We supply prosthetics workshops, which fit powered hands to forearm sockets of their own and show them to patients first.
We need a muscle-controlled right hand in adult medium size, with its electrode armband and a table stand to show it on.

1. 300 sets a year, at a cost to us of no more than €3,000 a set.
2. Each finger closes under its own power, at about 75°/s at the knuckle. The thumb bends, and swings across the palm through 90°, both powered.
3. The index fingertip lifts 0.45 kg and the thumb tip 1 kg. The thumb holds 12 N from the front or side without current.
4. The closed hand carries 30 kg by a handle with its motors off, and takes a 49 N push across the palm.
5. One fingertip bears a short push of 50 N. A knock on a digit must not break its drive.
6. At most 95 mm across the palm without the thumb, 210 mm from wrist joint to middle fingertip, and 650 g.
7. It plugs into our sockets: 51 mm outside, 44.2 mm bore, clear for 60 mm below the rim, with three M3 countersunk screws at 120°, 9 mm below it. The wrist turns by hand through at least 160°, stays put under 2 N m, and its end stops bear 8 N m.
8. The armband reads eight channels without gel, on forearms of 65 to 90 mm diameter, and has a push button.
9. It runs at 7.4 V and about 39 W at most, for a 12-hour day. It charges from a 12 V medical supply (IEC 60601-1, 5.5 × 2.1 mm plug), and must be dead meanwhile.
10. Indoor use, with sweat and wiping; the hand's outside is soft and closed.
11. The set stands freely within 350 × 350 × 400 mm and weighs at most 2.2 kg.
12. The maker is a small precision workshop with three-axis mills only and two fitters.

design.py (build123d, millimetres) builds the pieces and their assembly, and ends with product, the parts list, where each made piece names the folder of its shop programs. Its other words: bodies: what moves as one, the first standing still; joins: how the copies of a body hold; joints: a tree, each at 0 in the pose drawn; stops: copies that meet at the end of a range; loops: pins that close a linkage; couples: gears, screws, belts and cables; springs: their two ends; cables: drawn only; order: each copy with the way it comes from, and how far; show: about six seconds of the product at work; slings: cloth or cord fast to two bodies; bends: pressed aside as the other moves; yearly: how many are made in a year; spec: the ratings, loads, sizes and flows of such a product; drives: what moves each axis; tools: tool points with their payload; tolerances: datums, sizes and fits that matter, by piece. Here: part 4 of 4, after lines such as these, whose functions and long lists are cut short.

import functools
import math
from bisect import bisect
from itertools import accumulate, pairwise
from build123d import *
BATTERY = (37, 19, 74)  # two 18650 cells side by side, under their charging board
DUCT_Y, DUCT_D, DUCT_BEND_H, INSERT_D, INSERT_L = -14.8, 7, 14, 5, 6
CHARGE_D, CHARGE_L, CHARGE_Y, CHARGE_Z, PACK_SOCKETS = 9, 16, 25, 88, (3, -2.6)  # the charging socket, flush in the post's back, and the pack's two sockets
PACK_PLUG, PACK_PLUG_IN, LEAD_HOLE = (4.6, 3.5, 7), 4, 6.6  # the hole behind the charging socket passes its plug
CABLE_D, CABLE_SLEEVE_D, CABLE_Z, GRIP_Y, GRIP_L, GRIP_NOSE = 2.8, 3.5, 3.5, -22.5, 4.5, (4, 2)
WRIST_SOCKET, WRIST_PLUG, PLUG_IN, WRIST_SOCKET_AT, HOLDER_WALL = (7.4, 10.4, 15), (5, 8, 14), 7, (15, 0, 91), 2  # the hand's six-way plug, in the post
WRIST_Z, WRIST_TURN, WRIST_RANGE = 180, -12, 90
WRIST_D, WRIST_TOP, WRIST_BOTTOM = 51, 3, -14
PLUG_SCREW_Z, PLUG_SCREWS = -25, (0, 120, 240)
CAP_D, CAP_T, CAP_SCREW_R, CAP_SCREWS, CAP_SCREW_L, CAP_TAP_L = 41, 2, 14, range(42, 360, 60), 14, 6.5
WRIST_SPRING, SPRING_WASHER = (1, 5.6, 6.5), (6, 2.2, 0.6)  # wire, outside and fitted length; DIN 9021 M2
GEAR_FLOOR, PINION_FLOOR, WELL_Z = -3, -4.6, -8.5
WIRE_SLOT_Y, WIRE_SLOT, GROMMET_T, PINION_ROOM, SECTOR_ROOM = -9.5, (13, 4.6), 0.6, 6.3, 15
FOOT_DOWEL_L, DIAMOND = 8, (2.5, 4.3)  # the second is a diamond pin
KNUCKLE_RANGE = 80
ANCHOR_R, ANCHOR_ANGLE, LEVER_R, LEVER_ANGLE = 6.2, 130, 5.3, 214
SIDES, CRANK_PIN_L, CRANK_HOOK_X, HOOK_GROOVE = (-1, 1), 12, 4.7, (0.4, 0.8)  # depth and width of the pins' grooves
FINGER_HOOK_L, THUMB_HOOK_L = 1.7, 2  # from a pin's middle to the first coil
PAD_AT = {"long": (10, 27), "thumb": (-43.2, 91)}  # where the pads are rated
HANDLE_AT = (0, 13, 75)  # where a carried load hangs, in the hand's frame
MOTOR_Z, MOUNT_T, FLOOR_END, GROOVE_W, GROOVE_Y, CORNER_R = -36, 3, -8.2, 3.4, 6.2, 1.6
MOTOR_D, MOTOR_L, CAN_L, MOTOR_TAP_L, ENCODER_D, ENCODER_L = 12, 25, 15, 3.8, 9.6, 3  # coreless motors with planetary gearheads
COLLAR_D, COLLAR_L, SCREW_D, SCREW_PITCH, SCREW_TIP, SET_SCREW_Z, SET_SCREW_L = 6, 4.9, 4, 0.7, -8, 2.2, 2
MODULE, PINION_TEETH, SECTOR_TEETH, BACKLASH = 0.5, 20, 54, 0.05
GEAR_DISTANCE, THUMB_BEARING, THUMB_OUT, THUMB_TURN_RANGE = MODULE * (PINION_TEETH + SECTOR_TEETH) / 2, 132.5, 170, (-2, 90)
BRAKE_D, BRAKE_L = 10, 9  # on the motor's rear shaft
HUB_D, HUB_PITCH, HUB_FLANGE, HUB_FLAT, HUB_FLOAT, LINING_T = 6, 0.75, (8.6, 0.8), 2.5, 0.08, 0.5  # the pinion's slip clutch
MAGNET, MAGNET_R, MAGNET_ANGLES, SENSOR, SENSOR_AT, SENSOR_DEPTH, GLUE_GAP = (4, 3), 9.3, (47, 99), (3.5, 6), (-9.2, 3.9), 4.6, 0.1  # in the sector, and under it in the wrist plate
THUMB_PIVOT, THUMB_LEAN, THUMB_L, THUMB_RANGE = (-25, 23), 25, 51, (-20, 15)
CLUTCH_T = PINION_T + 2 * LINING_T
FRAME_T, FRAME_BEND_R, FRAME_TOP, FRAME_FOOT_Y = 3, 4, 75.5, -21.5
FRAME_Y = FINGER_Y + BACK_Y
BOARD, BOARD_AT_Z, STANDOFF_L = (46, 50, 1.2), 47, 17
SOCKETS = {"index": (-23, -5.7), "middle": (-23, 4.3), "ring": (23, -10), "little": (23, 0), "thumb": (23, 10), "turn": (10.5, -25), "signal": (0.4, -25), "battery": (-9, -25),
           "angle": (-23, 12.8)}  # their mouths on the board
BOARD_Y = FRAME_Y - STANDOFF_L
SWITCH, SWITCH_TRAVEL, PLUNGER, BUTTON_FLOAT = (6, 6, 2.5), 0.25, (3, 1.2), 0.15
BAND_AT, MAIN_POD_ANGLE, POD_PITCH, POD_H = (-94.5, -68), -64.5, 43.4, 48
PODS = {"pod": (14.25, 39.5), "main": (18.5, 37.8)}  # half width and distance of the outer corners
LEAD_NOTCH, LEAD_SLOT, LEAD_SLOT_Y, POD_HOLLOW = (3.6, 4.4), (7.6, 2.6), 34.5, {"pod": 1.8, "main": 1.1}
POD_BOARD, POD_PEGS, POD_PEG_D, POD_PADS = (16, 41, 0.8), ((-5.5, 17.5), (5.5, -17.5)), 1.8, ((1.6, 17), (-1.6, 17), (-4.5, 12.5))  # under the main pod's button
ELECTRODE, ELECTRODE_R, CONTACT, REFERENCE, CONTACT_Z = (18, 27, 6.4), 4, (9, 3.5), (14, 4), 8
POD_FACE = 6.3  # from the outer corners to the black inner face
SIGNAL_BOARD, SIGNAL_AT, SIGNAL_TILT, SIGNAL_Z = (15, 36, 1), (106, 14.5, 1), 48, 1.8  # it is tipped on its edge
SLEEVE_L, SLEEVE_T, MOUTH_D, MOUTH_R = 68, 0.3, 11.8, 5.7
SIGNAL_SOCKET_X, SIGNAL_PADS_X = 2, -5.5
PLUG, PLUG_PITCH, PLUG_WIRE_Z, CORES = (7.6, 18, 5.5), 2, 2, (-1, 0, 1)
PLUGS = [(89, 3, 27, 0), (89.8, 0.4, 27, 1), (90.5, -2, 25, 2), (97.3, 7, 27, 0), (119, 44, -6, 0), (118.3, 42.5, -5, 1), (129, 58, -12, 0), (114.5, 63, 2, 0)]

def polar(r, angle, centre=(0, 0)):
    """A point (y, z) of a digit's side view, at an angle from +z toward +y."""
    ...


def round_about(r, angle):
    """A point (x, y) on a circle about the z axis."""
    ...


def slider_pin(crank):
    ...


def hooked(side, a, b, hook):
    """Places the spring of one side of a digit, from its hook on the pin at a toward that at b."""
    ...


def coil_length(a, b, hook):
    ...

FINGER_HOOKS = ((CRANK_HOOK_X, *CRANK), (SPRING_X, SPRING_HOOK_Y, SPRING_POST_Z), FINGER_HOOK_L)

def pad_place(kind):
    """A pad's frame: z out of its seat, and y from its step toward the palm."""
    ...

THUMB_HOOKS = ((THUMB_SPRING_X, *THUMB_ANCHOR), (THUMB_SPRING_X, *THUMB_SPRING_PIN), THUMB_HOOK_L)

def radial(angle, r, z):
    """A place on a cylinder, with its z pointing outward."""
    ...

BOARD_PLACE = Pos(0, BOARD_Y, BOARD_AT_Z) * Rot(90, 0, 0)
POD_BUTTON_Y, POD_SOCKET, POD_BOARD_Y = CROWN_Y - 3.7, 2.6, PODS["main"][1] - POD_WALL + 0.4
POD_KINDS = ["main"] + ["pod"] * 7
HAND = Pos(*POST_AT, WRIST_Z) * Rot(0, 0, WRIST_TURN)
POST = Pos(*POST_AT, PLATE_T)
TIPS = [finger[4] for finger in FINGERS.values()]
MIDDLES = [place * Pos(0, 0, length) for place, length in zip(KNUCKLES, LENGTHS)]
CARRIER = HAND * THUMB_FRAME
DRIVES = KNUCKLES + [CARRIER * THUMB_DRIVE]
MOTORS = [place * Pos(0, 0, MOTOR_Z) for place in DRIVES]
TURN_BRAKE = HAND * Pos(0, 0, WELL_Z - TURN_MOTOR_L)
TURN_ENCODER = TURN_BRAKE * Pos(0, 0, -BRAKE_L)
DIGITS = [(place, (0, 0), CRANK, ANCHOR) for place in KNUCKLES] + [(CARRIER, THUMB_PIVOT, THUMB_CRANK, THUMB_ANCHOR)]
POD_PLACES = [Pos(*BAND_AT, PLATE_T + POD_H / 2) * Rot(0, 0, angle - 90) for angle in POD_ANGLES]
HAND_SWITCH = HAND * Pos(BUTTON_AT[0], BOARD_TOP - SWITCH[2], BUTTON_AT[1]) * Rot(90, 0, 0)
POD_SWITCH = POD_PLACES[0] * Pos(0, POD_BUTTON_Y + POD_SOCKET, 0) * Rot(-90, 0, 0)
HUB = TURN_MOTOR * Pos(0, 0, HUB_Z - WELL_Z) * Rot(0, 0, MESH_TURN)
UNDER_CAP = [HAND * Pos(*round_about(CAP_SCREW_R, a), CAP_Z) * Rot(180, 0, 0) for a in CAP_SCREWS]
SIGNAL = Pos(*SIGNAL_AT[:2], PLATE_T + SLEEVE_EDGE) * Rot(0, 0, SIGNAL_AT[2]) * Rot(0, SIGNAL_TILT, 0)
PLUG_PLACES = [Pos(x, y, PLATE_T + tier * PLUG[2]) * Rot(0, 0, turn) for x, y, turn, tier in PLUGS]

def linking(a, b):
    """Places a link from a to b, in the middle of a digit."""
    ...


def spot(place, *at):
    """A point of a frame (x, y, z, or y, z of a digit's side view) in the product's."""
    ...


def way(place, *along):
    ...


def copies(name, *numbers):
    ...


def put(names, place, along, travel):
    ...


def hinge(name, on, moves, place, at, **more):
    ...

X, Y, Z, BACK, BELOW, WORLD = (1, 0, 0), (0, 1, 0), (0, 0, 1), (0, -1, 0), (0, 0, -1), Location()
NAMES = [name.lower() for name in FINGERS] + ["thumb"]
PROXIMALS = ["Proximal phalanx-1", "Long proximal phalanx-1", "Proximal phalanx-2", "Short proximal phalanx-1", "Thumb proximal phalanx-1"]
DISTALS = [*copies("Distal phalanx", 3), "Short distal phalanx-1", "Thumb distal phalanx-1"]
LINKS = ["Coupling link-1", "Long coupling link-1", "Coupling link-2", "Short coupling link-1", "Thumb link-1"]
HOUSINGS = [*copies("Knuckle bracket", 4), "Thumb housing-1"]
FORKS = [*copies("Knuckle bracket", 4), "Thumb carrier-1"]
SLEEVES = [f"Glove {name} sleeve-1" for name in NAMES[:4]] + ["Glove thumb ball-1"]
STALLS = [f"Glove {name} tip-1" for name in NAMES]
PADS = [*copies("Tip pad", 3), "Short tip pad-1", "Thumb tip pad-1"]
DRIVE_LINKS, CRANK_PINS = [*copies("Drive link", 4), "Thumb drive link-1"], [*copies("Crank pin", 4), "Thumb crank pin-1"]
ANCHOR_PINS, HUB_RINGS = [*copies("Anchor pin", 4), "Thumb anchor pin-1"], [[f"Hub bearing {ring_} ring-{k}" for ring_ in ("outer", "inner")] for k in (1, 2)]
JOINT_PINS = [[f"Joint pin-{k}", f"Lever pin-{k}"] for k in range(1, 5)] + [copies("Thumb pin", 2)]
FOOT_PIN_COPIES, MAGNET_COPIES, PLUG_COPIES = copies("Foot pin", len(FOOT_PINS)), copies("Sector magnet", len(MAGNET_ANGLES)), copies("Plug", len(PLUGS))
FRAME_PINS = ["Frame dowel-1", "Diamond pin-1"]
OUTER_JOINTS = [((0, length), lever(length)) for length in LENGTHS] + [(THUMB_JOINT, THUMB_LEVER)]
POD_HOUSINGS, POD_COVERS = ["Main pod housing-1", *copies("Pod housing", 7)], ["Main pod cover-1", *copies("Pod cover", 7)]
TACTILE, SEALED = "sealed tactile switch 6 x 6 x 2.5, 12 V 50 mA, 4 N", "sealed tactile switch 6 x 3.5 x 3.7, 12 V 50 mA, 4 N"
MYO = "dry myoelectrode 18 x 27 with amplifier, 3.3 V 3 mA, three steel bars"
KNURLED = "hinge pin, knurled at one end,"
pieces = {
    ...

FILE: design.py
    "Switch": {"bought": TACTILE, "finish": "black plastic", "grams": 0.15}, "Switch plunger": {"bought": TACTILE, "finish": "black plastic", "grams": 0.02},
    "Pod switch": {"bought": SEALED, "finish": "black plastic", "grams": 0.4}, "Pod switch plunger": {"bought": SEALED, "finish": "black plastic", "grams": 0.02},
    "Grommet": {"bought": "sleeve grommet for a 10 mm hole, 14.5 long, pressed oval by its slot", "material": "rubber EPDM", "finish": "black rubber", "grams": 0.4},
    "Electrode": {"bought": MYO, "finish": "#c4c4be plastic", "grams": 3.8}, "Electrode contact": {"bought": MYO, "finish": "stainless steel", "grams": 0.2}, "Reference contact": {"bought": MYO, "finish": "stainless steel", "grams": 0.3},
    "Shrink sleeve": {"bought": "clear heat-shrink sleeve 19 mm, 68 long", "material": "PVC", "flexible": True, "finish": "clear", "grams": 1},
    "Plug": {"bought": "three-way wire-to-wire plug and socket, 2 mm pitch, keyed, 2 A", "material": "PA6", "finish": "white plastic", "grams": 0.8},
    **{name: {"bought": f"hardened {kind} {d} x {length}", "material": "stainless steel 420", "finish": "steel", "grams": round(0.006 * d * d * length, 2)} for name, kind, d, length in (
        ("Diamond pin", "diamond locating pin", 3, FOOT_DOWEL_L), ("Anchor pin", "dowel pin ISO 8734", 3, 14), ("Thumb anchor pin", "dowel pin ISO 8734", 2, 14), ("Crank pin", "hinge pin, knurled, with a groove at each end,", 3, CRANK_PIN_L),
        ("Spring post", "grooved pin with neck DIN 1469", 2, 8), ("Thumb crank pin", KNURLED, 2, 8), ("Joint pin", KNURLED, 3, 12), ("Lever pin", KNURLED, 2, 12), ("Thumb pin", KNURLED, 2, 16), ("Spring pin", KNURLED, 2, 14))},
    # Every screw that goes into metal, and the clutch's nut, is fitted with medium thread locker.
    **{name: {"bought": size} for name, size in {
        "Insert": "INSERT M4x6", "Post screw": "ISO7380 M4x12", "Post washer": "ISO7089 M4", "Coupling screw": "ISO10642 M3x8", "Bracket screw": "ISO10642 M2x6", "Cap screw": "ISO4762 M2x14",
        "Frame screw": "ISO4762 M3x8", "Turn motor screw": "ISO4762 M2x8", "Bridge screw": "ISO4762 M3x14", "Back screw": "ISO4762 M2x8", "Palm screw": "ISO4762 M2x5", "Board screw": "ISO4762 M2x5",
        "Set screw": "ISO4026 M2x2", "End screw": "ISO10642 M3x8", "Stop pin": "ISO2338 3x8", "Frame dowel": "ISO2338 3x8", "Turn stop pin": "ISO2338 3x5", "Slider pin": "ISO2338 2x5",
        "Bracket dowel": "ISO2338 2x5", "Knuckle pin": "ISO2338 3x14", "Sector dowel": "ISO2338 2x6", "Foot pin": "ISO2338 2x14", "Bridge dowel": "ISO2338 3x8",
        "Clutch nut": "ISO4035 M6x0.75", "Buffer": "ORING 3x1.5", "Sector magnet": "MAGNET 4x3"}.items()},
}

WRIST_SPRINGS = [copies(name, len(CAP_SCREWS)) for name in ("Wrist spring", "Spring washer", "Cap screw")]
bodies = {
    "stand": ["Base plate-1"],
    "palm": ["Wrist plate-1", "Stop pin-1", "Friction ring-1", "Wrist cap-1", *sum(WRIST_SPRINGS, []), "Palm frame-1", *copies("Frame screw", 4), *FRAME_PINS, *copies("Bracket screw", 8),
             *copies("Bracket dowel", 8), "Turn motor-1", "Turn brake-1", "Encoder-6", *copies("Turn motor screw", 2), "Thumb bush-1", *copies("Standoff", 5), "Control board-1", "Board screw-1", "Switch-1", "Grommet-1",
             "Back shell-1", *copies("Back screw", 4), "Palm shell-1", *copies("Palm screw", 3), "Glove hand-1", *copies("Spring post", 8), *copies("Finger spring", 8),
             "Bearing bridge-1", *copies("Bridge dowel", 2), "Bridge screw-1", *copies("Hub bearing outer ring", 2), "Angle sensor-1"],
    "carrier": ["Thumb shaft-1", "End washer-1", "End screw-1", "Thumb sector-1", *MAGNET_COPIES, "Turn stop pin-1", "Thumb carrier-1", "Sector dowel-1", *FOOT_PIN_COPIES, *copies("Thumb spring", 2)],
    "pinion": ["Thumb pinion-1"],
    "clutch": ["Turn motor shaft-1", "Clutch hub-1", *copies("Hub bearing inner ring", 2), *copies("Clutch lining", 2), "Clutch washer-1", *copies("Disc spring", 2), "Clutch nut-1"],
    "button": ["Button-1", "Switch plunger-1"],
    "pod button": ["Pod button-1", "Pod switch plunger-1"],
}
joints = [
    {"name": "wrist", "type": "hinge", "on": "stand", "moves": "palm", "at": spot(HAND, 0, 0, WRIST_BOTTOM), "axis": Z, "range": [-WRIST_RANGE, WRIST_RANGE], "holds_by": ["Friction ring-1", "Wrist coupling-1"]},
    {"name": "thumb rotation", "type": "hinge", "on": "palm", "moves": "carrier", "at": spot(CARRIER, 0, 0, GEAR_FLOOR - 4), "axis": BELOW, "range": list(THUMB_TURN_RANGE)},
    {"name": "thumb pinion", "type": "hinge", "on": "palm", "moves": "pinion", "at": spot(HUB, 0, 0, LINING_T), "axis": Z},
    {"name": "slip clutch", "type": "hinge", "on": "pinion", "moves": "clutch", "at": spot(HUB, 0, 0, CLUTCH_T - LINING_T), "axis": Z, "holds_by": ["Clutch lining-2", "Thumb pinion-1"]},
    *[{"name": name, "type": "slide", "on": body, "moves": name, "at": spot(place, 0, 0, 0), "axis": way(place, *BELOW), "range": [0, SWITCH_TRAVEL], "holds_by": [f"{switch} plunger-1", f"{switch}-1"]}
      for name, body, place, switch in (("button", "palm", HAND_SWITCH, "Switch"), ("pod button", "stand", POD_SWITCH, "Pod switch"))],
]
joins = [*[[name, "Wrist plate-1", "press"] for name in ("Stop pin-1", "Thumb bush-1", "Grommet-1", *FRAME_PINS, *copies("Bridge dowel", 2))], *[[name, "Palm frame-1", "press"] for name in copies("Bracket dowel", 8)],
         ["Encoder-6", "Turn brake-1", "glue"], *[[name, "Thumb sector-1", "glue"] for name in MAGNET_COPIES], ["Angle sensor-1", "Wrist plate-1", "glue"],
         ["Switch-1", "Control board-1", "solder"], ["Pod switch-1", "Pod board-1", "solder"], ["Pod board-1", "Main pod housing-1", "glue"],
         *[[pin, piece, "press"] for pin in ("Thumb shaft-1", "Sector dowel-1") for piece in ("Thumb sector-1", "Thumb carrier-1")], ["Turn stop pin-1", "Thumb sector-1", "press"],
         *[[pin, piece, "press"] for pin in FOOT_PIN_COPIES for piece in ("Thumb carrier-1", "Thumb housing-1")], [FOOT_PIN_COPIES[0], "Thumb shaft-1", "press"], ["Spring pin-1", PROXIMALS[4], "press"],
         *[[f"Spring post-{k + 1}", HOUSINGS[k // 2], "press"] for k in range(8)],
         *[[name, "Post-1", "glue"] for name in ("Charge socket-1", "Wrist socket-1")], ["Wrist plug-1", "Wrist socket-1", "press"], *[[name, "Battery-1", "press"] for name in copies("Pack plug", 2)],
         *[[name, "Post-1", "press"] for name in copies("Insert", 4)],  # knurled, and melted in
         *[[cover, housing, "snap"] for cover, housing in zip(POD_COVERS, POD_HOUSINGS)], *[[cover, "Base plate-1", "rests"] for cover in POD_COVERS],
         ["Shrink sleeve-1", "Base plate-1", "rests"], *[[PLUG_COPIES[k], PLUG_COPIES[k - 1] if plug_[3] else "Base plate-1", "rests"] for k, plug_ in enumerate(PLUGS)]]
couples = [{"follows": "thumb pinion", "drive": "thumb rotation", "ratio": SECTOR_TEETH / PINION_TEETH, "between": ["Thumb pinion-1", "Thumb sector-1"]}]
springs = [{"copy": name, "from": ["palm", spot(place, 0, 0, 0)], "to": ["palm", spot(place, 0, 0, WRIST_SPRING[2])]} for name, place in zip(WRIST_SPRINGS[0], UNDER_CAP)]
# Thumb rotation: the pinion gives 0.3 N m (0.36 at its limit of 0.36 A) through 2.7:1 at 90%, and the glove takes up to 0.45 N m of that.
#   Without current the brake holds 0.9 N m at the pinion (3 mN m through 300:1); the glove and 12 N on the side of the pad ask 0.36.
#   The clutch slips at 0.6 N m (1.6 on the thumb), before brake and gearhead. The teeth then press with 128 N: 80 on the lower bearing, which bears 160 at rest, and 48 on the upper.
#   The thumb with 1 kg needs 0.87 N m, and 0.2 for its springs.
# 50 N on one pad: the open finger lies on its two stops, which take 27 MPa at the lever pin and, sharing with the crank (15 MPa), 32 at the anchor pin.
#   Just off them the crank's nylon takes 37 MPa. In the fist the coupling link pushes with 410 N on 3.3 mm: 32 MPa in the middle joint, 22 at the lever pin.
drives = [{"joint": "thumb rotation", "by": ["Turn motor-1", "Turn motor shaft-1"], "rated": 0.73, "peak": 0.87, "speed": 85, "brake": True}]
loops, slings, sub_assemblies = [], [], [
    # The shaft is pressed in with its cross hole in line with the carrier's, and the two are reamed through together. One magnet is glued in with its north pole down, the other with its south pole.
    {"group": "thumb foot", "steps": [{"put": ["Thumb carrier-1"]}, *[put(name, CARRIER, BELOW, 14) for name in ("Thumb sector-1", "Thumb shaft-1", "Sector dowel-1", "Turn stop pin-1", *MAGNET_COPIES)]]}]

for k, (name, (place, pivot, crank, anchor), drive, (middle, lever_pin)) in enumerate(zip(NAMES, DIGITS, DRIVES, OUTER_JOINTS)):
    own = lambda piece: f"{piece}-{k + 1}"
    is_thumb, pair = name == "thumb", (2 * k + 1, 2 * k + 2)
    base, first, second = "carrier" if is_thumb else "palm", f"{name} proximal", f"{name} distal"
    main, outer = ("thumb flexion", "thumb outer joint") if is_thumb else (f"{name} knuckle", f"{name} middle joint")
    slotted, eyed = [(f"{name} slider", slider_pin(crank)), (first, crank)][::-1 if is_thumb else 1]
    bodies[base] += [HOUSINGS[k], own("Gearmotor"), own("Encoder"), *copies("Motor screw", *pair), own("Thrust washer"), own("Knuckle pin"), ANCHOR_PINS[k], SLEEVES[k]]
    bodies |= {first: [PROXIMALS[k], *copies("Bush", *pair), CRANK_PINS[k], *["Spring pin-1"] * is_thumb], second: [DISTALS[k], *JOINT_PINS[k], PADS[k], STALLS[k]],
               f"{name} coupling link": [LINKS[k]], f"{name} drive link": [DRIVE_LINKS[k]], f"{name} slider": [own("Slider"), own("Slider pin")],
               f"{name} screw": [own("Gearmotor shaft"), own("Thrust cage"), own("Lead screw"), own("Buffer"), own("Set screw")]}
    joints += [hinge(main, base, first, place, pivot, range=list(THUMB_RANGE) if is_thumb else [0, KNUCKLE_RANGE]), hinge(outer, first, second, place, middle),
               hinge(f"{name} anchor", base, f"{name} coupling link", place, anchor),
               {"name": f"{name} stroke", "type": "slide", "on": base, "moves": f"{name} slider", "at": spot(place, 0, slider_pin(crank)[1]), "axis": way(drive, *Z)},
               hinge(f"{name} drive link", slotted[0], f"{name} drive link", place, slotted[1]),
               {"name": f"{name} motor", "type": "hinge", "on": base, "moves": f"{name} screw", "at": spot(drive, 0, MOTOR_Z), "axis": way(drive, *BELOW)}]
    loops += [{"between": [f"{name} coupling link", second], "at": spot(place, *lever_pin), "axis": way(place, *X)},
              {"between": [f"{name} drive link", eyed[0]], "at": spot(place, *eyed[1]), "axis": way(place, *X)}]
    hooks, ends = (THUMB_HOOKS, (base, first)) if is_thumb else (FINGER_HOOKS, (first, base))
    own_springs = copies("Thumb spring", 2) if is_thumb else copies("Finger spring", *pair)
    start = 0 if is_thumb else -FINGER_HOOK_L
    springs += [{"copy": copy, **{end: [body, spot(place * hooked(side, *hooks), 0, 0, z)] for end, body, z in zip(("from", "to"), ends, (start, start + coil_length(*hooks)))}} for copy, side in zip(own_springs, SIDES)]
    couples += [{"follows": f"{name} motor", "drive": f"{name} stroke", "ratio": 360 / SCREW_PITCH, "between": [own("Lead screw"), own("Slider")]}]
    drives += [{"joint": main, "by": [own("Gearmotor"), own("Gearmotor shaft")], **({"rated": 1.1, "peak": 1.3, "speed": 37} if is_thumb else {"rated": 0.45, "peak": 0.8, "speed": 75})}]
    slings += [[SLEEVES[k], body, first] for body in dict.fromkeys((base, "palm"))] + [[STALLS[k], first, second]]
    joins += [[own("Encoder"), own("Gearmotor"), "solder"], [own("Knuckle pin"), FORKS[k], "press"], [ANCHOR_PINS[k], FORKS[k], "press"], [own("Slider pin"), own("Slider"), "press"],
              [CRANK_PINS[k], PROXIMALS[k], "press"], *[[bush_, PROXIMALS[k], "press"] for bush_ in copies("Bush", *pair)],
              *[[pin, DISTALS[k], "press"] for pin in JOINT_PINS[k]], [PADS[k], DISTALS[k], "glue"]]
    lean = (0, *polar(1, -THUMB_LEAN if is_thumb else LEVER_ANGLE + 85))
    tip = (MIDDLES[k] if k < 4 else CARRIER) * pad_place((TIPS + ["thumb"])[k])
    # Each pin is pressed home by a stepped punch, which stops on the flat round its hole; a pointed slave pin ahead of it gathers the link's eye.
    sub_assemblies += [
        {"group": f"{name} drive", "steps": [
            {"put": [HOUSINGS[k]]}, *[put(copies("Spring post", *pair), drive, BACK, 10)] * (not is_thumb), put([own("Gearmotor"), own("Gearmotor shaft")], drive, BELOW, 15), put(own("Encoder"), drive, BELOW, 10),
            put(copies("Motor screw", *pair), drive, Z, 45), put([own("Thrust washer"), own("Thrust cage")], drive, Z, 45), put(own("Lead screw"), drive, Z, 40), put(own("Set screw"), drive, BACK, 10),
            put(own("Buffer"), drive, Z, 35), put(own("Slider"), drive, Z, 35)]},
        {"group": f"{name} phalanges", "steps": [
            {"put": [PROXIMALS[k]]}, put(f"Bush-{pair[0]}", place, (-1, 0, 0), 12), put(f"Bush-{pair[1]}", place, X, 12), put(LINKS[k], place * linking(anchor, lever_pin) if is_thumb else place, (-1, 0, 0) if is_thumb else BELOW, 70),
            put(DRIVE_LINKS[k], place, BELOW, 25), put([CRANK_PINS[k], *["Spring pin-1"] * is_thumb], place, X, 18), put(DISTALS[k], place, lean, 20), put(JOINT_PINS[k], place, X, 22), put(PADS[k], tip, Z, 15)]},
        {"group": name, "steps": [
            {"put": [f"@{name} drive"]},
            *([put("@thumb foot", place, BELOW, 35), put(FOOT_PIN_COPIES, place, X, 20)] if is_thumb else []),
            put(f"@{name} phalanges", place, (0, -0.6, 0.8) if is_thumb else Z, 45), put([own("Knuckle pin"), ANCHOR_PINS[k], own("Slider pin")], place, X, 20), put(own_springs, place, BACK, 20)]}]

order = [
    *sub_assemblies,
    {"group": "frame", "steps": [{"put": ["Palm frame-1"]}, put(copies("Bracket dowel", 8), HAND, BACK, 10)]},
    {"group": "control board", "steps": [{"put": ["Control board-1"]}, put(["Switch-1", "Switch plunger-1"], HAND, BACK, 12)]},
    {"group": "hand", "steps": [
        {"put": ["Wrist plate-1"]}, put("Stop pin-1", HAND, BELOW, 28), put(["Thumb bush-1", *FRAME_PINS, *copies("Bridge dowel", 2)], HAND, Z, 20),
        put(HUB_RINGS[0], HAND, Z, 20), put("Angle sensor-1", HAND, BELOW, 32),
        put(["Turn motor-1", "Turn motor shaft-1", "Turn brake-1"], HAND, BELOW, 50), put("Encoder-6", HAND, BELOW, 10), put(copies("Turn motor screw", 2), HAND, Z, 22),
        put("Clutch hub-1", HAND, Z, 18), put("Clutch lining-1", HAND, Z, 18), put("@thumb", HAND, Z, 28), put("End washer-1", HAND, BELOW, 28), put("End screw-1", HAND, BELOW, 32),
        *[put(name, HAND, Z, 16) for name in ("Thumb pinion-1", "Clutch lining-2", "Clutch washer-1", *copies("Disc spring", 2), "Clutch nut-1")],
        put(HUB_RINGS[1], HAND, Z, 10), put("Bearing bridge-1", HAND, Z, 12), put("Bridge screw-1", HAND, Z, 20),
        put("Wrist coupling-1", HAND, BELOW, 30), put("Friction ring-1", HAND, BELOW, 12), put("Wrist cap-1", HAND, BELOW, 12), *[put(names, HAND, BELOW, 20) for names in WRIST_SPRINGS],
        put("@frame", HAND, Z, 112), put(copies("Frame screw", 4), HAND, Z, 80), put("Grommet-1", HAND, Z, 85),
        *[step for k, name in enumerate(NAMES[:4]) for step in (put(f"@{name}", HAND, BACK, 45), put(copies("Bracket screw", 2 * k + 1, 2 * k + 2), HAND, Y, 30))],
        # The board is screwed down, and the six ribbons and the wrist plug's leads are plugged into it, before the shells go on.
        put(copies("Standoff", 5), HAND, BACK, 32), put("@control board", HAND, BACK, 15), put("Board screw-1", HAND, BACK, 12), put("Button-1", HAND, BACK, 12),
        put("Back shell-1", HAND, (-0.07, -1, 0), 45), put(copies("Back screw", 4), HAND, BACK, 20), put("Palm shell-1", HAND, (0, 1, 1), 60), put(copies("Palm screw", 3), HAND, Y, 35)]},
    # The black cable's crimped contacts go up the duct and latch in the wrist socket, as do those of the pack's lead; the slit grip goes over the cable, and up into its pocket.
    # The two pack plugs hang out of the post's foot on their leads. They are plugged in there, and the pack then pushes the slack up into the bore; it comes out the same way.
    {"group": "pack", "steps": [{"put": ["Battery-1"]}, put(copies("Pack plug", 2), WORLD, Z, 10)]},
    {"group": "post", "steps": [{"put": ["Post-1"]}, put(copies("Insert", 4), WORLD, BELOW, 10), put("Charge socket-1", WORLD, Y, 20), put("Wrist socket-1", WORLD, Z, 70), put("@pack", WORLD, BELOW, 82),
                                put("Cable grip-1", WORLD, BELOW, 12)]},
    *[{"group": f"pod {k + 1}", "steps": [{"put": [housing]}, put([f"Electrode-{k + 1}", *copies("Electrode contact", 2 * k + 1, 2 * k + 2), f"Reference contact-{k + 1}"], place, Y, 12)]}
      for k, (housing, place) in enumerate(zip(POD_HOUSINGS, POD_PLACES))],
    {"group": "pod board", "steps": [{"put": ["Pod board-1"]}, put(["Pod switch-1", "Pod switch plunger-1"], POD_PLACES[0], Y, 10)]},
    {"group": "armband", "steps": [
        {"put": ["@pod 1"]}, *[put(f"@pod {k + 1}", POD_PLACES[k], Y, 30) for k in range(1, 8)], {"put": ["Strap-1"], "in_place": "wound"},  # a closed ring, stretched over the pods
        # The main pod's ribbon goes through its cover's slot before its contacts are latched in their plug.
        put("@pod board", POD_PLACES[0], Y, 10), put("Pod button-1", POD_PLACES[0], Y, 10), *[put(cover, place, Y, 15) for cover, place in zip(POD_COVERS, POD_PLACES)]]},
    {"group": "signal board", "steps": [{"put": ["Signal board-1"]}, {"put": ["Shrink sleeve-1"], "in_place": "threaded"}]},
    # The glove comes whole from its mould; it is rolled on with a water-based gel, and peels off as one.
    {"group": "glove", "steps": [{"put": ["Glove hand-1"]}, *[{"put": [name], "in_place": "opened"} for name in SLEEVES + STALLS]]},
    {"put": ["Base plate-1"]}, put("@post", WORLD, Z, 10), put(copies("Post washer", 4), WORLD, BELOW, 10), put(copies("Post screw", 4), WORLD, BELOW, 20),
    put("Wrist plug-1", WORLD, Z, 60), put("@hand", WORLD, Z, 45), *[put(f"Coupling screw-{k + 1}", radial(a, 0, 0), Z, 20) for k, a in enumerate(PLUG_SCREWS)], {"put": ["@glove"], "in_place": "opened"},
    put("@armband", WORLD, Z, 360), *[put(name, WORLD, Z, 360) for name in PLUG_COPIES], put("@signal board", WORLD, Z, 360),
]


def on(body, place, *points):
    return [(body, Vector(*spot(place, *p))) for p in points]


def cable(d, finish, through):
    return {"d": d, "finish": f"{finish} rubber", "through": [[body, [round(v, 2) for v in p], [round(v, 3) for v in along.normalized()]] for body, p, along in through]}


def draped(d, finish, stops):
    """A cable that lies free, through its stops."""
    legs = [b[1] - a[1] for a, b in zip(stops, stops[1:])]
    ways = [legs[0], *(a / a.length ** 2 + b / b.length ** 2 for a, b in zip(legs, legs[1:])), legs[-1]]
    return cable(d, finish, [(*stop, along) for stop, along in zip(stops, ways)])


def routed(d, finish, stops, bend=3.3):
    """A cable that runs straight from stop to stop, and round each on a radius of bend diameters."""
    through, r = [(*stops[0], stops[1][1] - stops[0][1])], bend * d
    for (_, a), (body, p), (_, b) in zip(stops, stops[1:], stops[2:]):
        come, go = (p - a).normalized(), (b - p).normalized()
        half = math.radians(come.get_angle(go)) / 2
        crest = [(body, p + (go - come).normalized() * r * (1 / math.cos(half) - 1), come + go)] if half > 0.4 else []
        through += [(body, p - come * r * math.tan(half), come), *crest, (body, p + go * r * math.tan(half), go)]
    return cable(d, finish, through + [(*stops[-1], stops[-1][1] - stops[-2][1])])


def socket(name, run):
    """The last two stops of a lead to the control board: run before its socket, and in it."""
    x, y = SOCKETS[name]
    out = (0, -1) if y == -BOARD[1] / 2 else (math.copysign(1, x), 0)
    return on("palm", HAND * BOARD_PLACE, *[(x + out[0] * s, y + out[1] * s, BOARD[2] + 1.5) for s in (run, -0.3)])


def encoder_lead(body, place, run=4):
    return on(body, place, *[(0, 1.3 - ENCODER_D / 2 - s, -ENCODER_L / 2) for s in (0, run)])


def terminal(k, end, core=0, run=2):
    """The first two stops of a wire that leaves a plug at its far (1) or near (-1) end."""
    return on("stand", PLUG_PLACES[k], *[(core * PLUG_PITCH, end * (PLUG[1] / 2 + s), PLUG_WIRE_Z) for s in (0, run)])


def free(*points):
    return on("stand", WORLD, *points)


def electrode_lead(k, core, points):
    """One of the three cores of the ribbon from a pod, up through its notch or slot and over the armband."""
    face = PODS[POD_KINDS[k]][1] - POD_FACE
    way_out = [(1.85, 20), (0.9, POD_H / 2), (-1.6, POD_H / 2 + 3.9)] if k else [(LEAD_SLOT_Y - face, 20), (LEAD_SLOT_Y - face, POD_H / 2), (0.5, POD_H / 2 + 3)]
    start = on("stand", POD_PLACES[k], *[(core * CORE_D, face + y, z) for y, z in (TERMINALS, *way_out)])
    line = [start[-1][1], *map(Vector, points)]
    beside = [(b - a).cross(Vector(0, 0, -1)).normalized() * core * CORE_D for a, b in zip(line, line[2:] + line[-1:])]
    return draped(CORE_D, "#9a9c9c", start + [("stand", p + shift) for p, shift in zip(line[1:], beside)])


def wrapped(points):
    """A bundle, and the raised edge of the spiral band round it."""
    line = Spline(points)
    count = 4 * round(line.length / WRAP_PITCH)
    places = [Plane(line @ (k / count), (line % (k / count)).cross(Vector(Z)), line % (k / count)) for k in range(count + 1)]
    return [draped(BUNDLE_D, GREY, [("stand", place.origin) for place in places[::4]]),
            draped(WRAP_EDGE, "#b4b6b4", [("stand", place.from_local_coords(round_about(BUNDLE_D / 2 - 0.1, 90 * k))) for k, place in enumerate(places)])]


def shifted(points, by):
    return free(*[(x + by, y, z) for x, y, z in points])


CORE_D, RIBBON_T, POWER_D, PIGTAIL_D, BUNDLE_D, GREY, RED = 0.8, 0.8, 1.4, 2.2, 4.5, "#8b8d8c", "#a02c26"
WRAP_PITCH, WRAP_EDGE = 8, 0.5
TERMINALS = (2.2, ELECTRODE[1] / 2 + 1)  # an electrode's, from its pod's inner face and middle
FAR_BUNDLE = [(-59, -30, 75), (-55, -28, 74), (-43, -18, 68), (-31, -12, 60), (0, -2, 39), (29, 6, 23), (51, 10, 20), (72, 12, 20)]
NEAR_BUNDLE = [(-63, -50, 66), (-59, -48, 65), (-46, -39, 59), (-33, -28, 50), (-17, -13, 38), (6, -4, 24), (29, 1, 16), (50, 2, 13), (72, 8, 12.5), (80, 16, 12.4), (92, 21.5, 12.4), (104, 27, 12.4)]
OVER_BAND = [[(-88, -94, 61), (-97, -89, 63), (-101, -78, 66), (-94, -65, 67), (-82, -56, 68), (-71, -52, 68), NEAR_BUNDLE[0]], [(-68, -69, 63), (-70, -59, 64), (-69, -49, 69), (-64, -36, 74), FAR_BUNDLE[0]],
             [(-72, -52, 64), (-72, -44, 69), (-65, -35, 74), FAR_BUNDLE[0]], [(-83, -44, 65), (-76, -42, 69), (-66, -34, 74), FAR_BUNDLE[0]],
             [(-102, -42, 62), (-89, -40, 62), (-78, -35, 67), (-66, -31, 73), FAR_BUNDLE[0]], [(-121, -65, 61), (-113, -74, 57), (-100, -77, 55), (-86, -74, 56), (-75, -65, 61), (-68, -55, 64), NEAR_BUNDLE[0]],
             [(-113, -75, 60), (-99, -74, 58), (-88, -71, 59), (-77, -61, 63), (-69, -54, 65), NEAR_BUNDLE[0]], [(-107, -89, 63), (-109, -79, 62), (-107, -70, 64), (-98, -63, 65), (-86, -55, 66), (-73, -50, 67), NEAR_BUNDLE[0]]]
ENCODERS = [place * Pos(0, 0, -MOTOR_L) for place in MOTORS]

SLOT_Y, UNDER_BOARD, BEAK = WIRE_SLOT_Y, BOARD_Y + 1, POST * Pos(0, GRIP_Y - GRIP_L, CABLE_Z)
NEAR_SOCKET, FAR_SOCKET = (lambda x, end=end: on("stand", SIGNAL, *[(x * share, end * y, SIGNAL_Z + 2.4) for share, y in ((0.7, SLEEVE_L / 2), (1, SIGNAL_BOARD[1] / 2))]) for end in (-1, 1))
NEAR_PIN, FAR_PIN = lambda pin: NEAR_SOCKET(SIGNAL_SOCKET_X + pin - 3.5), lambda pin: FAR_SOCKET(3.5 - pin)
DUCT_TOP, SOCKET_X, SOCKET_Z, PLUG_TOP = (0, DUCT_Y + 1.3, BATTERY[2] + 6), WRIST_SOCKET_AT[0], WRIST_SOCKET_AT[2], WRIST_SOCKET_AT[2] + WRIST_SOCKET[2] - PLUG_IN + WRIST_PLUG[2]
PACK_TOP = BATTERY[2] - PACK_PLUG_IN + PACK_PLUG[2]
POWER_LOOP = [(PACK_SOCKETS[0], 0, PACK_TOP), (PACK_SOCKETS[0], 0, 82), (-16, -10, 86), (-16, -10, 120), (-16, 1, 120), (-16, 1, 93), (SOCKET_X - 1.5, 0, SOCKET_Z - 7), (SOCKET_X - 1.5, 0, SOCKET_Z)]
CHARGE_LOOP = [(PACK_SOCKETS[1], 0, PACK_TOP), (PACK_SOCKETS[1], 0, 81), (-19, 5, 81), (-19, 5, 123), (-15, 12, 123), (-15, 12, CHARGE_Z), (0, 2.5, CHARGE_Z), (0, CHARGE_Y - CHARGE_L, CHARGE_Z)]
# Each plug: its bundle, the way from there, the end at which the cores enter, and the way on from its other end to the signal board
UNDER_SLEEVE = [(106, 35, 10.5), (111, 36.5, 10.5)]
HARNESS = [(FAR_BUNDLE, [(78, 15, 16.5)], 1, [(97, -14, 11.5), (102, -24, 11), (110, -25, 14)]), (FAR_BUNDLE, [(78, 13, 19.5)], 1, [(98, -16, 14), (103, -25, 12), (111.5, -25, 14)]),
           (FAR_BUNDLE, [(79, 12.5, 22)], 1, [(98, -17, 18), (103, -25, 13), (112.5, -25, 14)]), (FAR_BUNDLE, [(80, 17, 18), (88, 20, 15.5)], 1, [(100, -9, 11), (100, -23, 11), (113.5, -25, 13)]),
           (NEAR_BUNDLE, [*UNDER_SLEEVE, (116, 30.5, 11)], -1, [(121, 61, 15), (118, 69, 20), (112, 69, 21), (109, 58, 19)]),
           (NEAR_BUNDLE, [*UNDER_SLEEVE, (117, 29, 11), (118.5, 27, 15)], -1, [(121, 66, 21), (120, 75, 24), (114, 78, 24), (109, 72, 23), (107.5, 59, 20)]),
           (NEAR_BUNDLE, [*UNDER_SLEEVE, (120, 31, 10.5), (125, 41, 12)], -1, [(130, 75, 17), (123, 76, 22), (112, 73, 23), (107.5, 59, 20)]),
           (NEAR_BUNDLE, [*UNDER_SLEEVE, (113.5, 46, 11)], -1, [(116, 80, 15), (113, 81, 20), (108, 73, 21), (107, 59, 20)])]
# The supply is looped from plug to plug: from, to, and the way between
SUPPLY_LOOPS = [(0, 1, [(97, -13, 13), (97.5, -14.5, 16)]), (1, 2, [(97.5, -15, 18.5), (97.5, -16.5, 21.5)]), (2, 3, [(98, -16, 21), (100, -14, 16), (101.5, -7, 12)]),
                (4, 5, [(121.5, 60, 13), (121, 62, 16.5)]), (5, 6, [(120, 58, 22), (122, 68, 29), (128, 77, 27), (133, 75, 19)]), (5, 7, [(121, 64, 23), (120, 79, 28), (114, 86, 25), (113, 81, 18)])]

# Supply rails
#   VBAT: the two-cell pack in the post, 7.4 V, 5.3 A with all motors at their limit, by the red and black 0.5 mm2 leads and the wrist plug to J1 of the control board, then the 6.3 A fuse F1.
#   Standby: regulator U6, 3.3 V, and the on/off latch U7; together they take 10 uA when the hand is off.
#   VM: VBAT through the main switch Q1, for the bridges and everything below.
#   Charging: from a medical plug-top supply (IEC 60601-1, two means of patient protection), 12 V 1 A, by the socket in the post's back to the charger in the pack.
#     The charger reads the thermistor, leaves the socket dead, and parts both poles of the hand and its electrodes from the pack while the supply is in.
#   +3V3: regulator U5 on the control board, 0.08 A, for the controller U1, the six encoders, the angle sensor, the lamps, the buzzer and the radio U8.
#   +3V3 of the signal board: its regulator U2, 0.04 A, fed from VM through the 0.2 A fuse F2, J2, the wrist plug and the black cable, for its U1 and the eight electrodes.
#   GND: tied to the frame and the wrist plate by the plated hole H1 and its spacer.
# Motors, each on a bridge of four MOSFETs with its gate driver and shunt, and with its encoder on the same six-way ribbon.
#   U1 reads each encoder, and each shunt in every pulse, to grade the grip and to limit the current (fingers 1 A, thumb flexion 0.67 A, thumb rotation 0.36 A).
#   It cuts each motor's current once its digit stops, and after 2 s above the motor's rating at the latest; the digit may then close again only after 2.3 times as long.
#   Comparators U17 to U22 hold the peaks at each shunt against its motor's rating (0.55 A, thumb rotation 0.3 A). After 3 s above it they switch U7, and so Q1, off without the controller.
#   index: U11, J3.  middle: U12, J4.  ring: U13, J5.  little: U14, J6.  thumb flexion: U15, J7.  thumb rotation: U16, J8.
#   The gate drivers are off until the running controller wakes them, so nothing moves in reset or with a blank controller.
#   The lead screws lock themselves (lead angle 3.6 deg). The thumb's rotation has a spring-applied brake, 0.15 A from VM, which Q3 lifts only while it turns, by a two-core lead on ways 7 and 8 of J8.
#   The screws' encoders count from the open end of each stroke (slider on its buffer), which U1 seeks at a quarter of full speed and 0.15 A on waking.
#   The thumb's rotation needs no homing: the angle sensor reads the sector's two magnets, past the clutch, and goes by a three-core lead to J9 and an ADC input.
# Sensors: eight electrodes, each by a three-core ribbon, a wrapped bundle and a plug to an ADC input of the signal board (four on J1, four on J2), which reports over the black cable to J2 of the control board.
# Power and stop button: each press of SW1, under the oval button on the hand's back, toggles U7, and so Q1. It cuts the drives and all else without the controller, which can itself only switch off.
# The armband's button and its two lamps hang on the three terminals of the main pod's electrode: a press holds the signal core low through a diode, which no muscle's signal does.
# Signs and setting: a green and a red lamp beside the hand's button and the buzzer BZ1 tell on, mode and low pack; the fitter tunes the hand over Bluetooth.
cables = [
    draped(CABLE_D, "black", on("stand", SIGNAL, (-3.6, -14, 4.4), (-3.3, -23, 3.3), (-2.6, -SLEEVE_L / 2, -0.8)) + free((96, -45, 13.5), (84, -70, 11.6), (73, -92, 11.5), (58, -110, 11.5), (43, -119, 11.5), (27, -122, 11.5),
           (8, -116, 11.5), (-2, -106, 11.8), (-5.5, -92, 12.6)) + on("stand", BEAK, (0, -5, 0), (0, 0, 0))),
    draped(CABLE_SLEEVE_D, "#6f6f6c", free((-5.5, -92, 12.6)) + on("stand", BEAK, (0, -5, 0), (0, 0, 0))),
    routed(CABLE_D, "black", on("stand", POST, (0, GRIP_Y - GRIP_L, CABLE_Z), (*DUCT_TOP[:2], CABLE_Z), DUCT_TOP)),
    *[routed(CORE_D, GREY, on("stand", POST, DUCT_TOP, (*DUCT_TOP[:2], SOCKET_Z - 3), (5.5, y, SOCKET_Z - 4), (SOCKET_X + 1.5, y, SOCKET_Z - 4), (SOCKET_X + 1.5, y, SOCKET_Z))) for y in (-3, -2, 2, 3)],
    # The pack's two leads are long enough to hang 25 mm out of the post's foot; their slack stands in a loop in the bore.
    *[routed(POWER_D, colour, on("stand", POST * Pos(0, y, 0), *POWER_LOOP)) for colour, y in (("red", -0.8), ("black", 0.8))],
    *[routed(1, colour, on("stand", POST * Pos(x, 0, 0), *CHARGE_LOOP)) for colour, x in (("red", -0.6), ("black", 0.6))],
    # From the wrist plug, a loop of 80 mm lets the wrist turn, and lets the hand be lifted off its post to part the plug.
    routed(PIGTAIL_D, "black", on("stand", POST, (SOCKET_X + 1.5, 0, PLUG_TOP), (SOCKET_X + 1.5, 0, PLUG_TOP + 9), (-5, 14, PLUG_TOP + 9), (-5, 14, PLUG_TOP - 13))
           + on("palm", HAND, (0.6, SLOT_Y, -70), (0.6, SLOT_Y, 9)) + socket("signal", 5)),
    *[routed(POWER_D, colour, on("stand", POST, (SOCKET_X - 1.5, y, PLUG_TOP), (SOCKET_X - 1.5, y, PLUG_TOP + 6), (x + 3, 17, PLUG_TOP + 6), (x + 3, 17, PLUG_TOP - 10))
             + on("palm", HAND, (x, SLOT_Y, -67), (x, SLOT_Y, 9)) + [(body, p + Vector(x + 2.6, 0, 0)) for body, p in socket("battery", 5)]) for colour, x, y in (("red", -3.4, -0.8), ("black", -1.8, 0.8))],
    routed(RIBBON_T, GREY, encoder_lead("palm", TURN_ENCODER) + on("palm", HAND, (3.6, SLOT_Y, -48), (3.6, SLOT_Y, 10)) + socket("turn", 5)),
    routed(RIBBON_T, RED, on("palm", TURN_BRAKE, (0, 0.8 - BRAKE_D / 2, -BRAKE_L / 2), (0, -7.3, -BRAKE_L / 2)) + on("palm", HAND, (2.4, SLOT_Y, -38), (2.4, SLOT_Y, 10)) + socket("turn", 5)),
    routed(RIBBON_T, GREY, on("palm", HAND, (*SENSOR_AT, WELL_Z + SENSOR_DEPTH - SENSOR[1]), (*SENSOR_AT, -19), (-9.6, -3.6, -19), (-4.8, SLOT_Y, -19), (-4.8, SLOT_Y, 11), (-16, UNDER_BOARD, 19),
                              (-30, UNDER_BOARD, 30), (-30, UNDER_BOARD - 2, 52)) + socket("angle", 5)),
    routed(RIBBON_T, GREY, encoder_lead("palm", ENCODERS[0], 4.5) + socket("index", 6)),
    routed(RIBBON_T, GREY, encoder_lead("palm", ENCODERS[1]) + on("palm", HAND, (-13, UNDER_BOARD, 37), (-28, UNDER_BOARD, 45)) + socket("middle", 5)),
    routed(RIBBON_T, GREY, encoder_lead("palm", ENCODERS[2]) + on("palm", HAND, (10, UNDER_BOARD, 31.5), (28, UNDER_BOARD, 31.5)) + socket("ring", 5)),
    routed(RIBBON_T, GREY, encoder_lead("palm", ENCODERS[3], 4.5) + socket("little", 6)),
    routed(RIBBON_T, GREY, encoder_lead("carrier", ENCODERS[4] * Rot(0, 0, 180), 5.1) + on("carrier", CARRIER, (0, 8.6, 48)) + on("palm", HAND, (-1, 9, 37), (-1.5, -2, 33), (-1.5, UNDER_BOARD, 40), (28, UNDER_BOARD, 47)) + socket("thumb", 5)),
    *[electrode_lead(k, core, points) for k, points in enumerate(OVER_BAND) for core in CORES],
    *[draped(CORE_D, colour, on("stand", POD_PLACES[0], (core * CORE_D, PODS["main"][1] - POD_FACE + TERMINALS[0], TERMINALS[1]), (x, POD_BOARD_Y - 1, max(z, TERMINALS[1])), (x, POD_BOARD_Y, z))) for colour, core, (x, z) in zip((GREY, "black", RED), (0, 1, -1), POD_PADS)],
    *wrapped(FAR_BUNDLE), *wrapped(NEAR_BUNDLE),
    *[draped(CORE_D, GREY, free(bundle[-1]) + shifted(points, core) + terminal(k, end, core)[::-1]) for k, (bundle, points, end, _) in enumerate(HARNESS) for core in CORES],
    # To the signal board: colour, plug, core, and the pin of J1 or J2
    *[draped(CORE_D, colour, terminal(k, -HARNESS[k][2], core) + shifted(HARNESS[k][3], core) + (NEAR_PIN if k < 4 else FAR_PIN)(pin)) for colour, k, core, pin in (
        *[(GREY, k, 0, k % 4 + 2) for k in range(8)], (RED, 0, -1, 1), ("black", 0, 1, 6), (RED, 4, -1, 1), ("black", 4, 1, 6))],
    *[draped(CORE_D, colour, terminal(a, -HARNESS[a][2], core) + shifted(points, core) + terminal(b, -HARNESS[b][2], core)[::-1]) for a, b, points in SUPPLY_LOOPS for core, colour in ((-1, RED), (1, "black"))],
]

FIST = {f"{name} knuckle": 75 for name in NAMES[:4]}
OPEN = {f"{name} knuckle": 0 for name in NAMES[:4]}

product = {
    "name": "Six-drive myoelectric hand with electrode armband",
    "yearly": 300,
    "pieces": pieces,
    "bodies": bodies,
    "joins": joins,
    "tolerances": {"together": [["Thumb carrier", "Thumb shaft"]]},
    "joints": joints,
    "stops": [{"joint": joint, "at": end, "between": pair} for joint, ends, pair in (
        ("wrist", (-WRIST_RANGE, WRIST_RANGE), ["Stop pin-1", "Wrist coupling-1"]), ("thumb rotation", THUMB_TURN_RANGE, ["Turn stop pin-1", "Wrist plate-1"]),
        *[(f"{NAMES[k]} knuckle", (0,), [PROXIMALS[k], pin]) for k in range(4) for pin in (ANCHOR_PINS[k], JOINT_PINS[k][1])]) for end in ends],
    "loops": loops,
    "couples": couples,
    "drives": drives,
    "springs": springs,
    "slings": slings,
    # The closing digits press the glove's webs aside.
    "bends": [["Glove hand-1", name] for name in PROXIMALS],
    # The fingertips' loads are what their motors push. The 30 kg hang by a handle in the four bent fingers, on the locked screws:
    #   each knuckle then takes 1.5 N m, its link and thrust bearing 260 N, and the crank's nylon 13 MPa; the wrist's springs (335 N) stay seated.
    "tools": [{"on": PADS[0], "at": spot(MIDDLES[0], *PAD_AT["long"]), "payload_kg": 0.45}, {"on": PADS[4], "at": spot(CARRIER, *PAD_AT["thumb"]), "payload_kg": 1},
              {"on": "Palm frame-1", "at": spot(HAND, *HANDLE_AT), "payload_kg": 30}],
    "cables": cables,
    "order": order,
    "show": [
        {"move": {"wrist": -85}, "seconds": 0.8},  # turned by hand
        {"move": {**FIST, "thumb flexion": -15}, "seconds": 1},  # fist
        {"move": {"thumb flexion": 10}, "seconds": 0.7},  # key grip
        {"move": {**OPEN, "thumb flexion": -10}, "seconds": 1},
        {"move": {"thumb rotation": 60}, "seconds": 0.7},
        {"move": {"index knuckle": 41.8, "thumb flexion": 1}, "seconds": 0.7},  # pinch, pad on pad
        {"move": {"thumb rotation": 69, "index knuckle": 40, "middle knuckle": 45, "ring knuckle": 70, "little knuckle": 75, "thumb flexion": -2}, "seconds": 1},  # tripod grip, as on a 10 mm pen
        {"move": {**OPEN, "thumb flexion": 0, "thumb rotation": 0, "wrist": 0}, "seconds": 1},
    ],
    # The mass is an estimate: hand with glove and wrist 500 g, armband 110, battery 95, post 170, plate 1060.
    "spec": {"grams": 1935, "volts": 7.4, "watts": 39, "run_hours": 12,
             "loads": [{"on": "Palm frame-1", "newtons": 294, "way": way(HAND, *Z), "at": spot(HAND, *HANDLE_AT)},  # the carried 30 kg, with the arm hanging
                       {"on": "Palm frame-1", "newtons": 49, "way": way(HAND, *BACK), "at": spot(HAND, 0, FRAME_Y, FRAME_TOP - 3)},  # a door pushed open
                       {"joint": "wrist", "newton_metres": 8},
                       *[{"on": PADS[k], "newtons": 12, "way": way(place, *along)} for k, place, along in ((4, CARRIER, BACK), (4, CARRIER, X))],
                       {"on": PADS[0], "newtons": 50, "way": way(HAND, *BACK)}]},
}
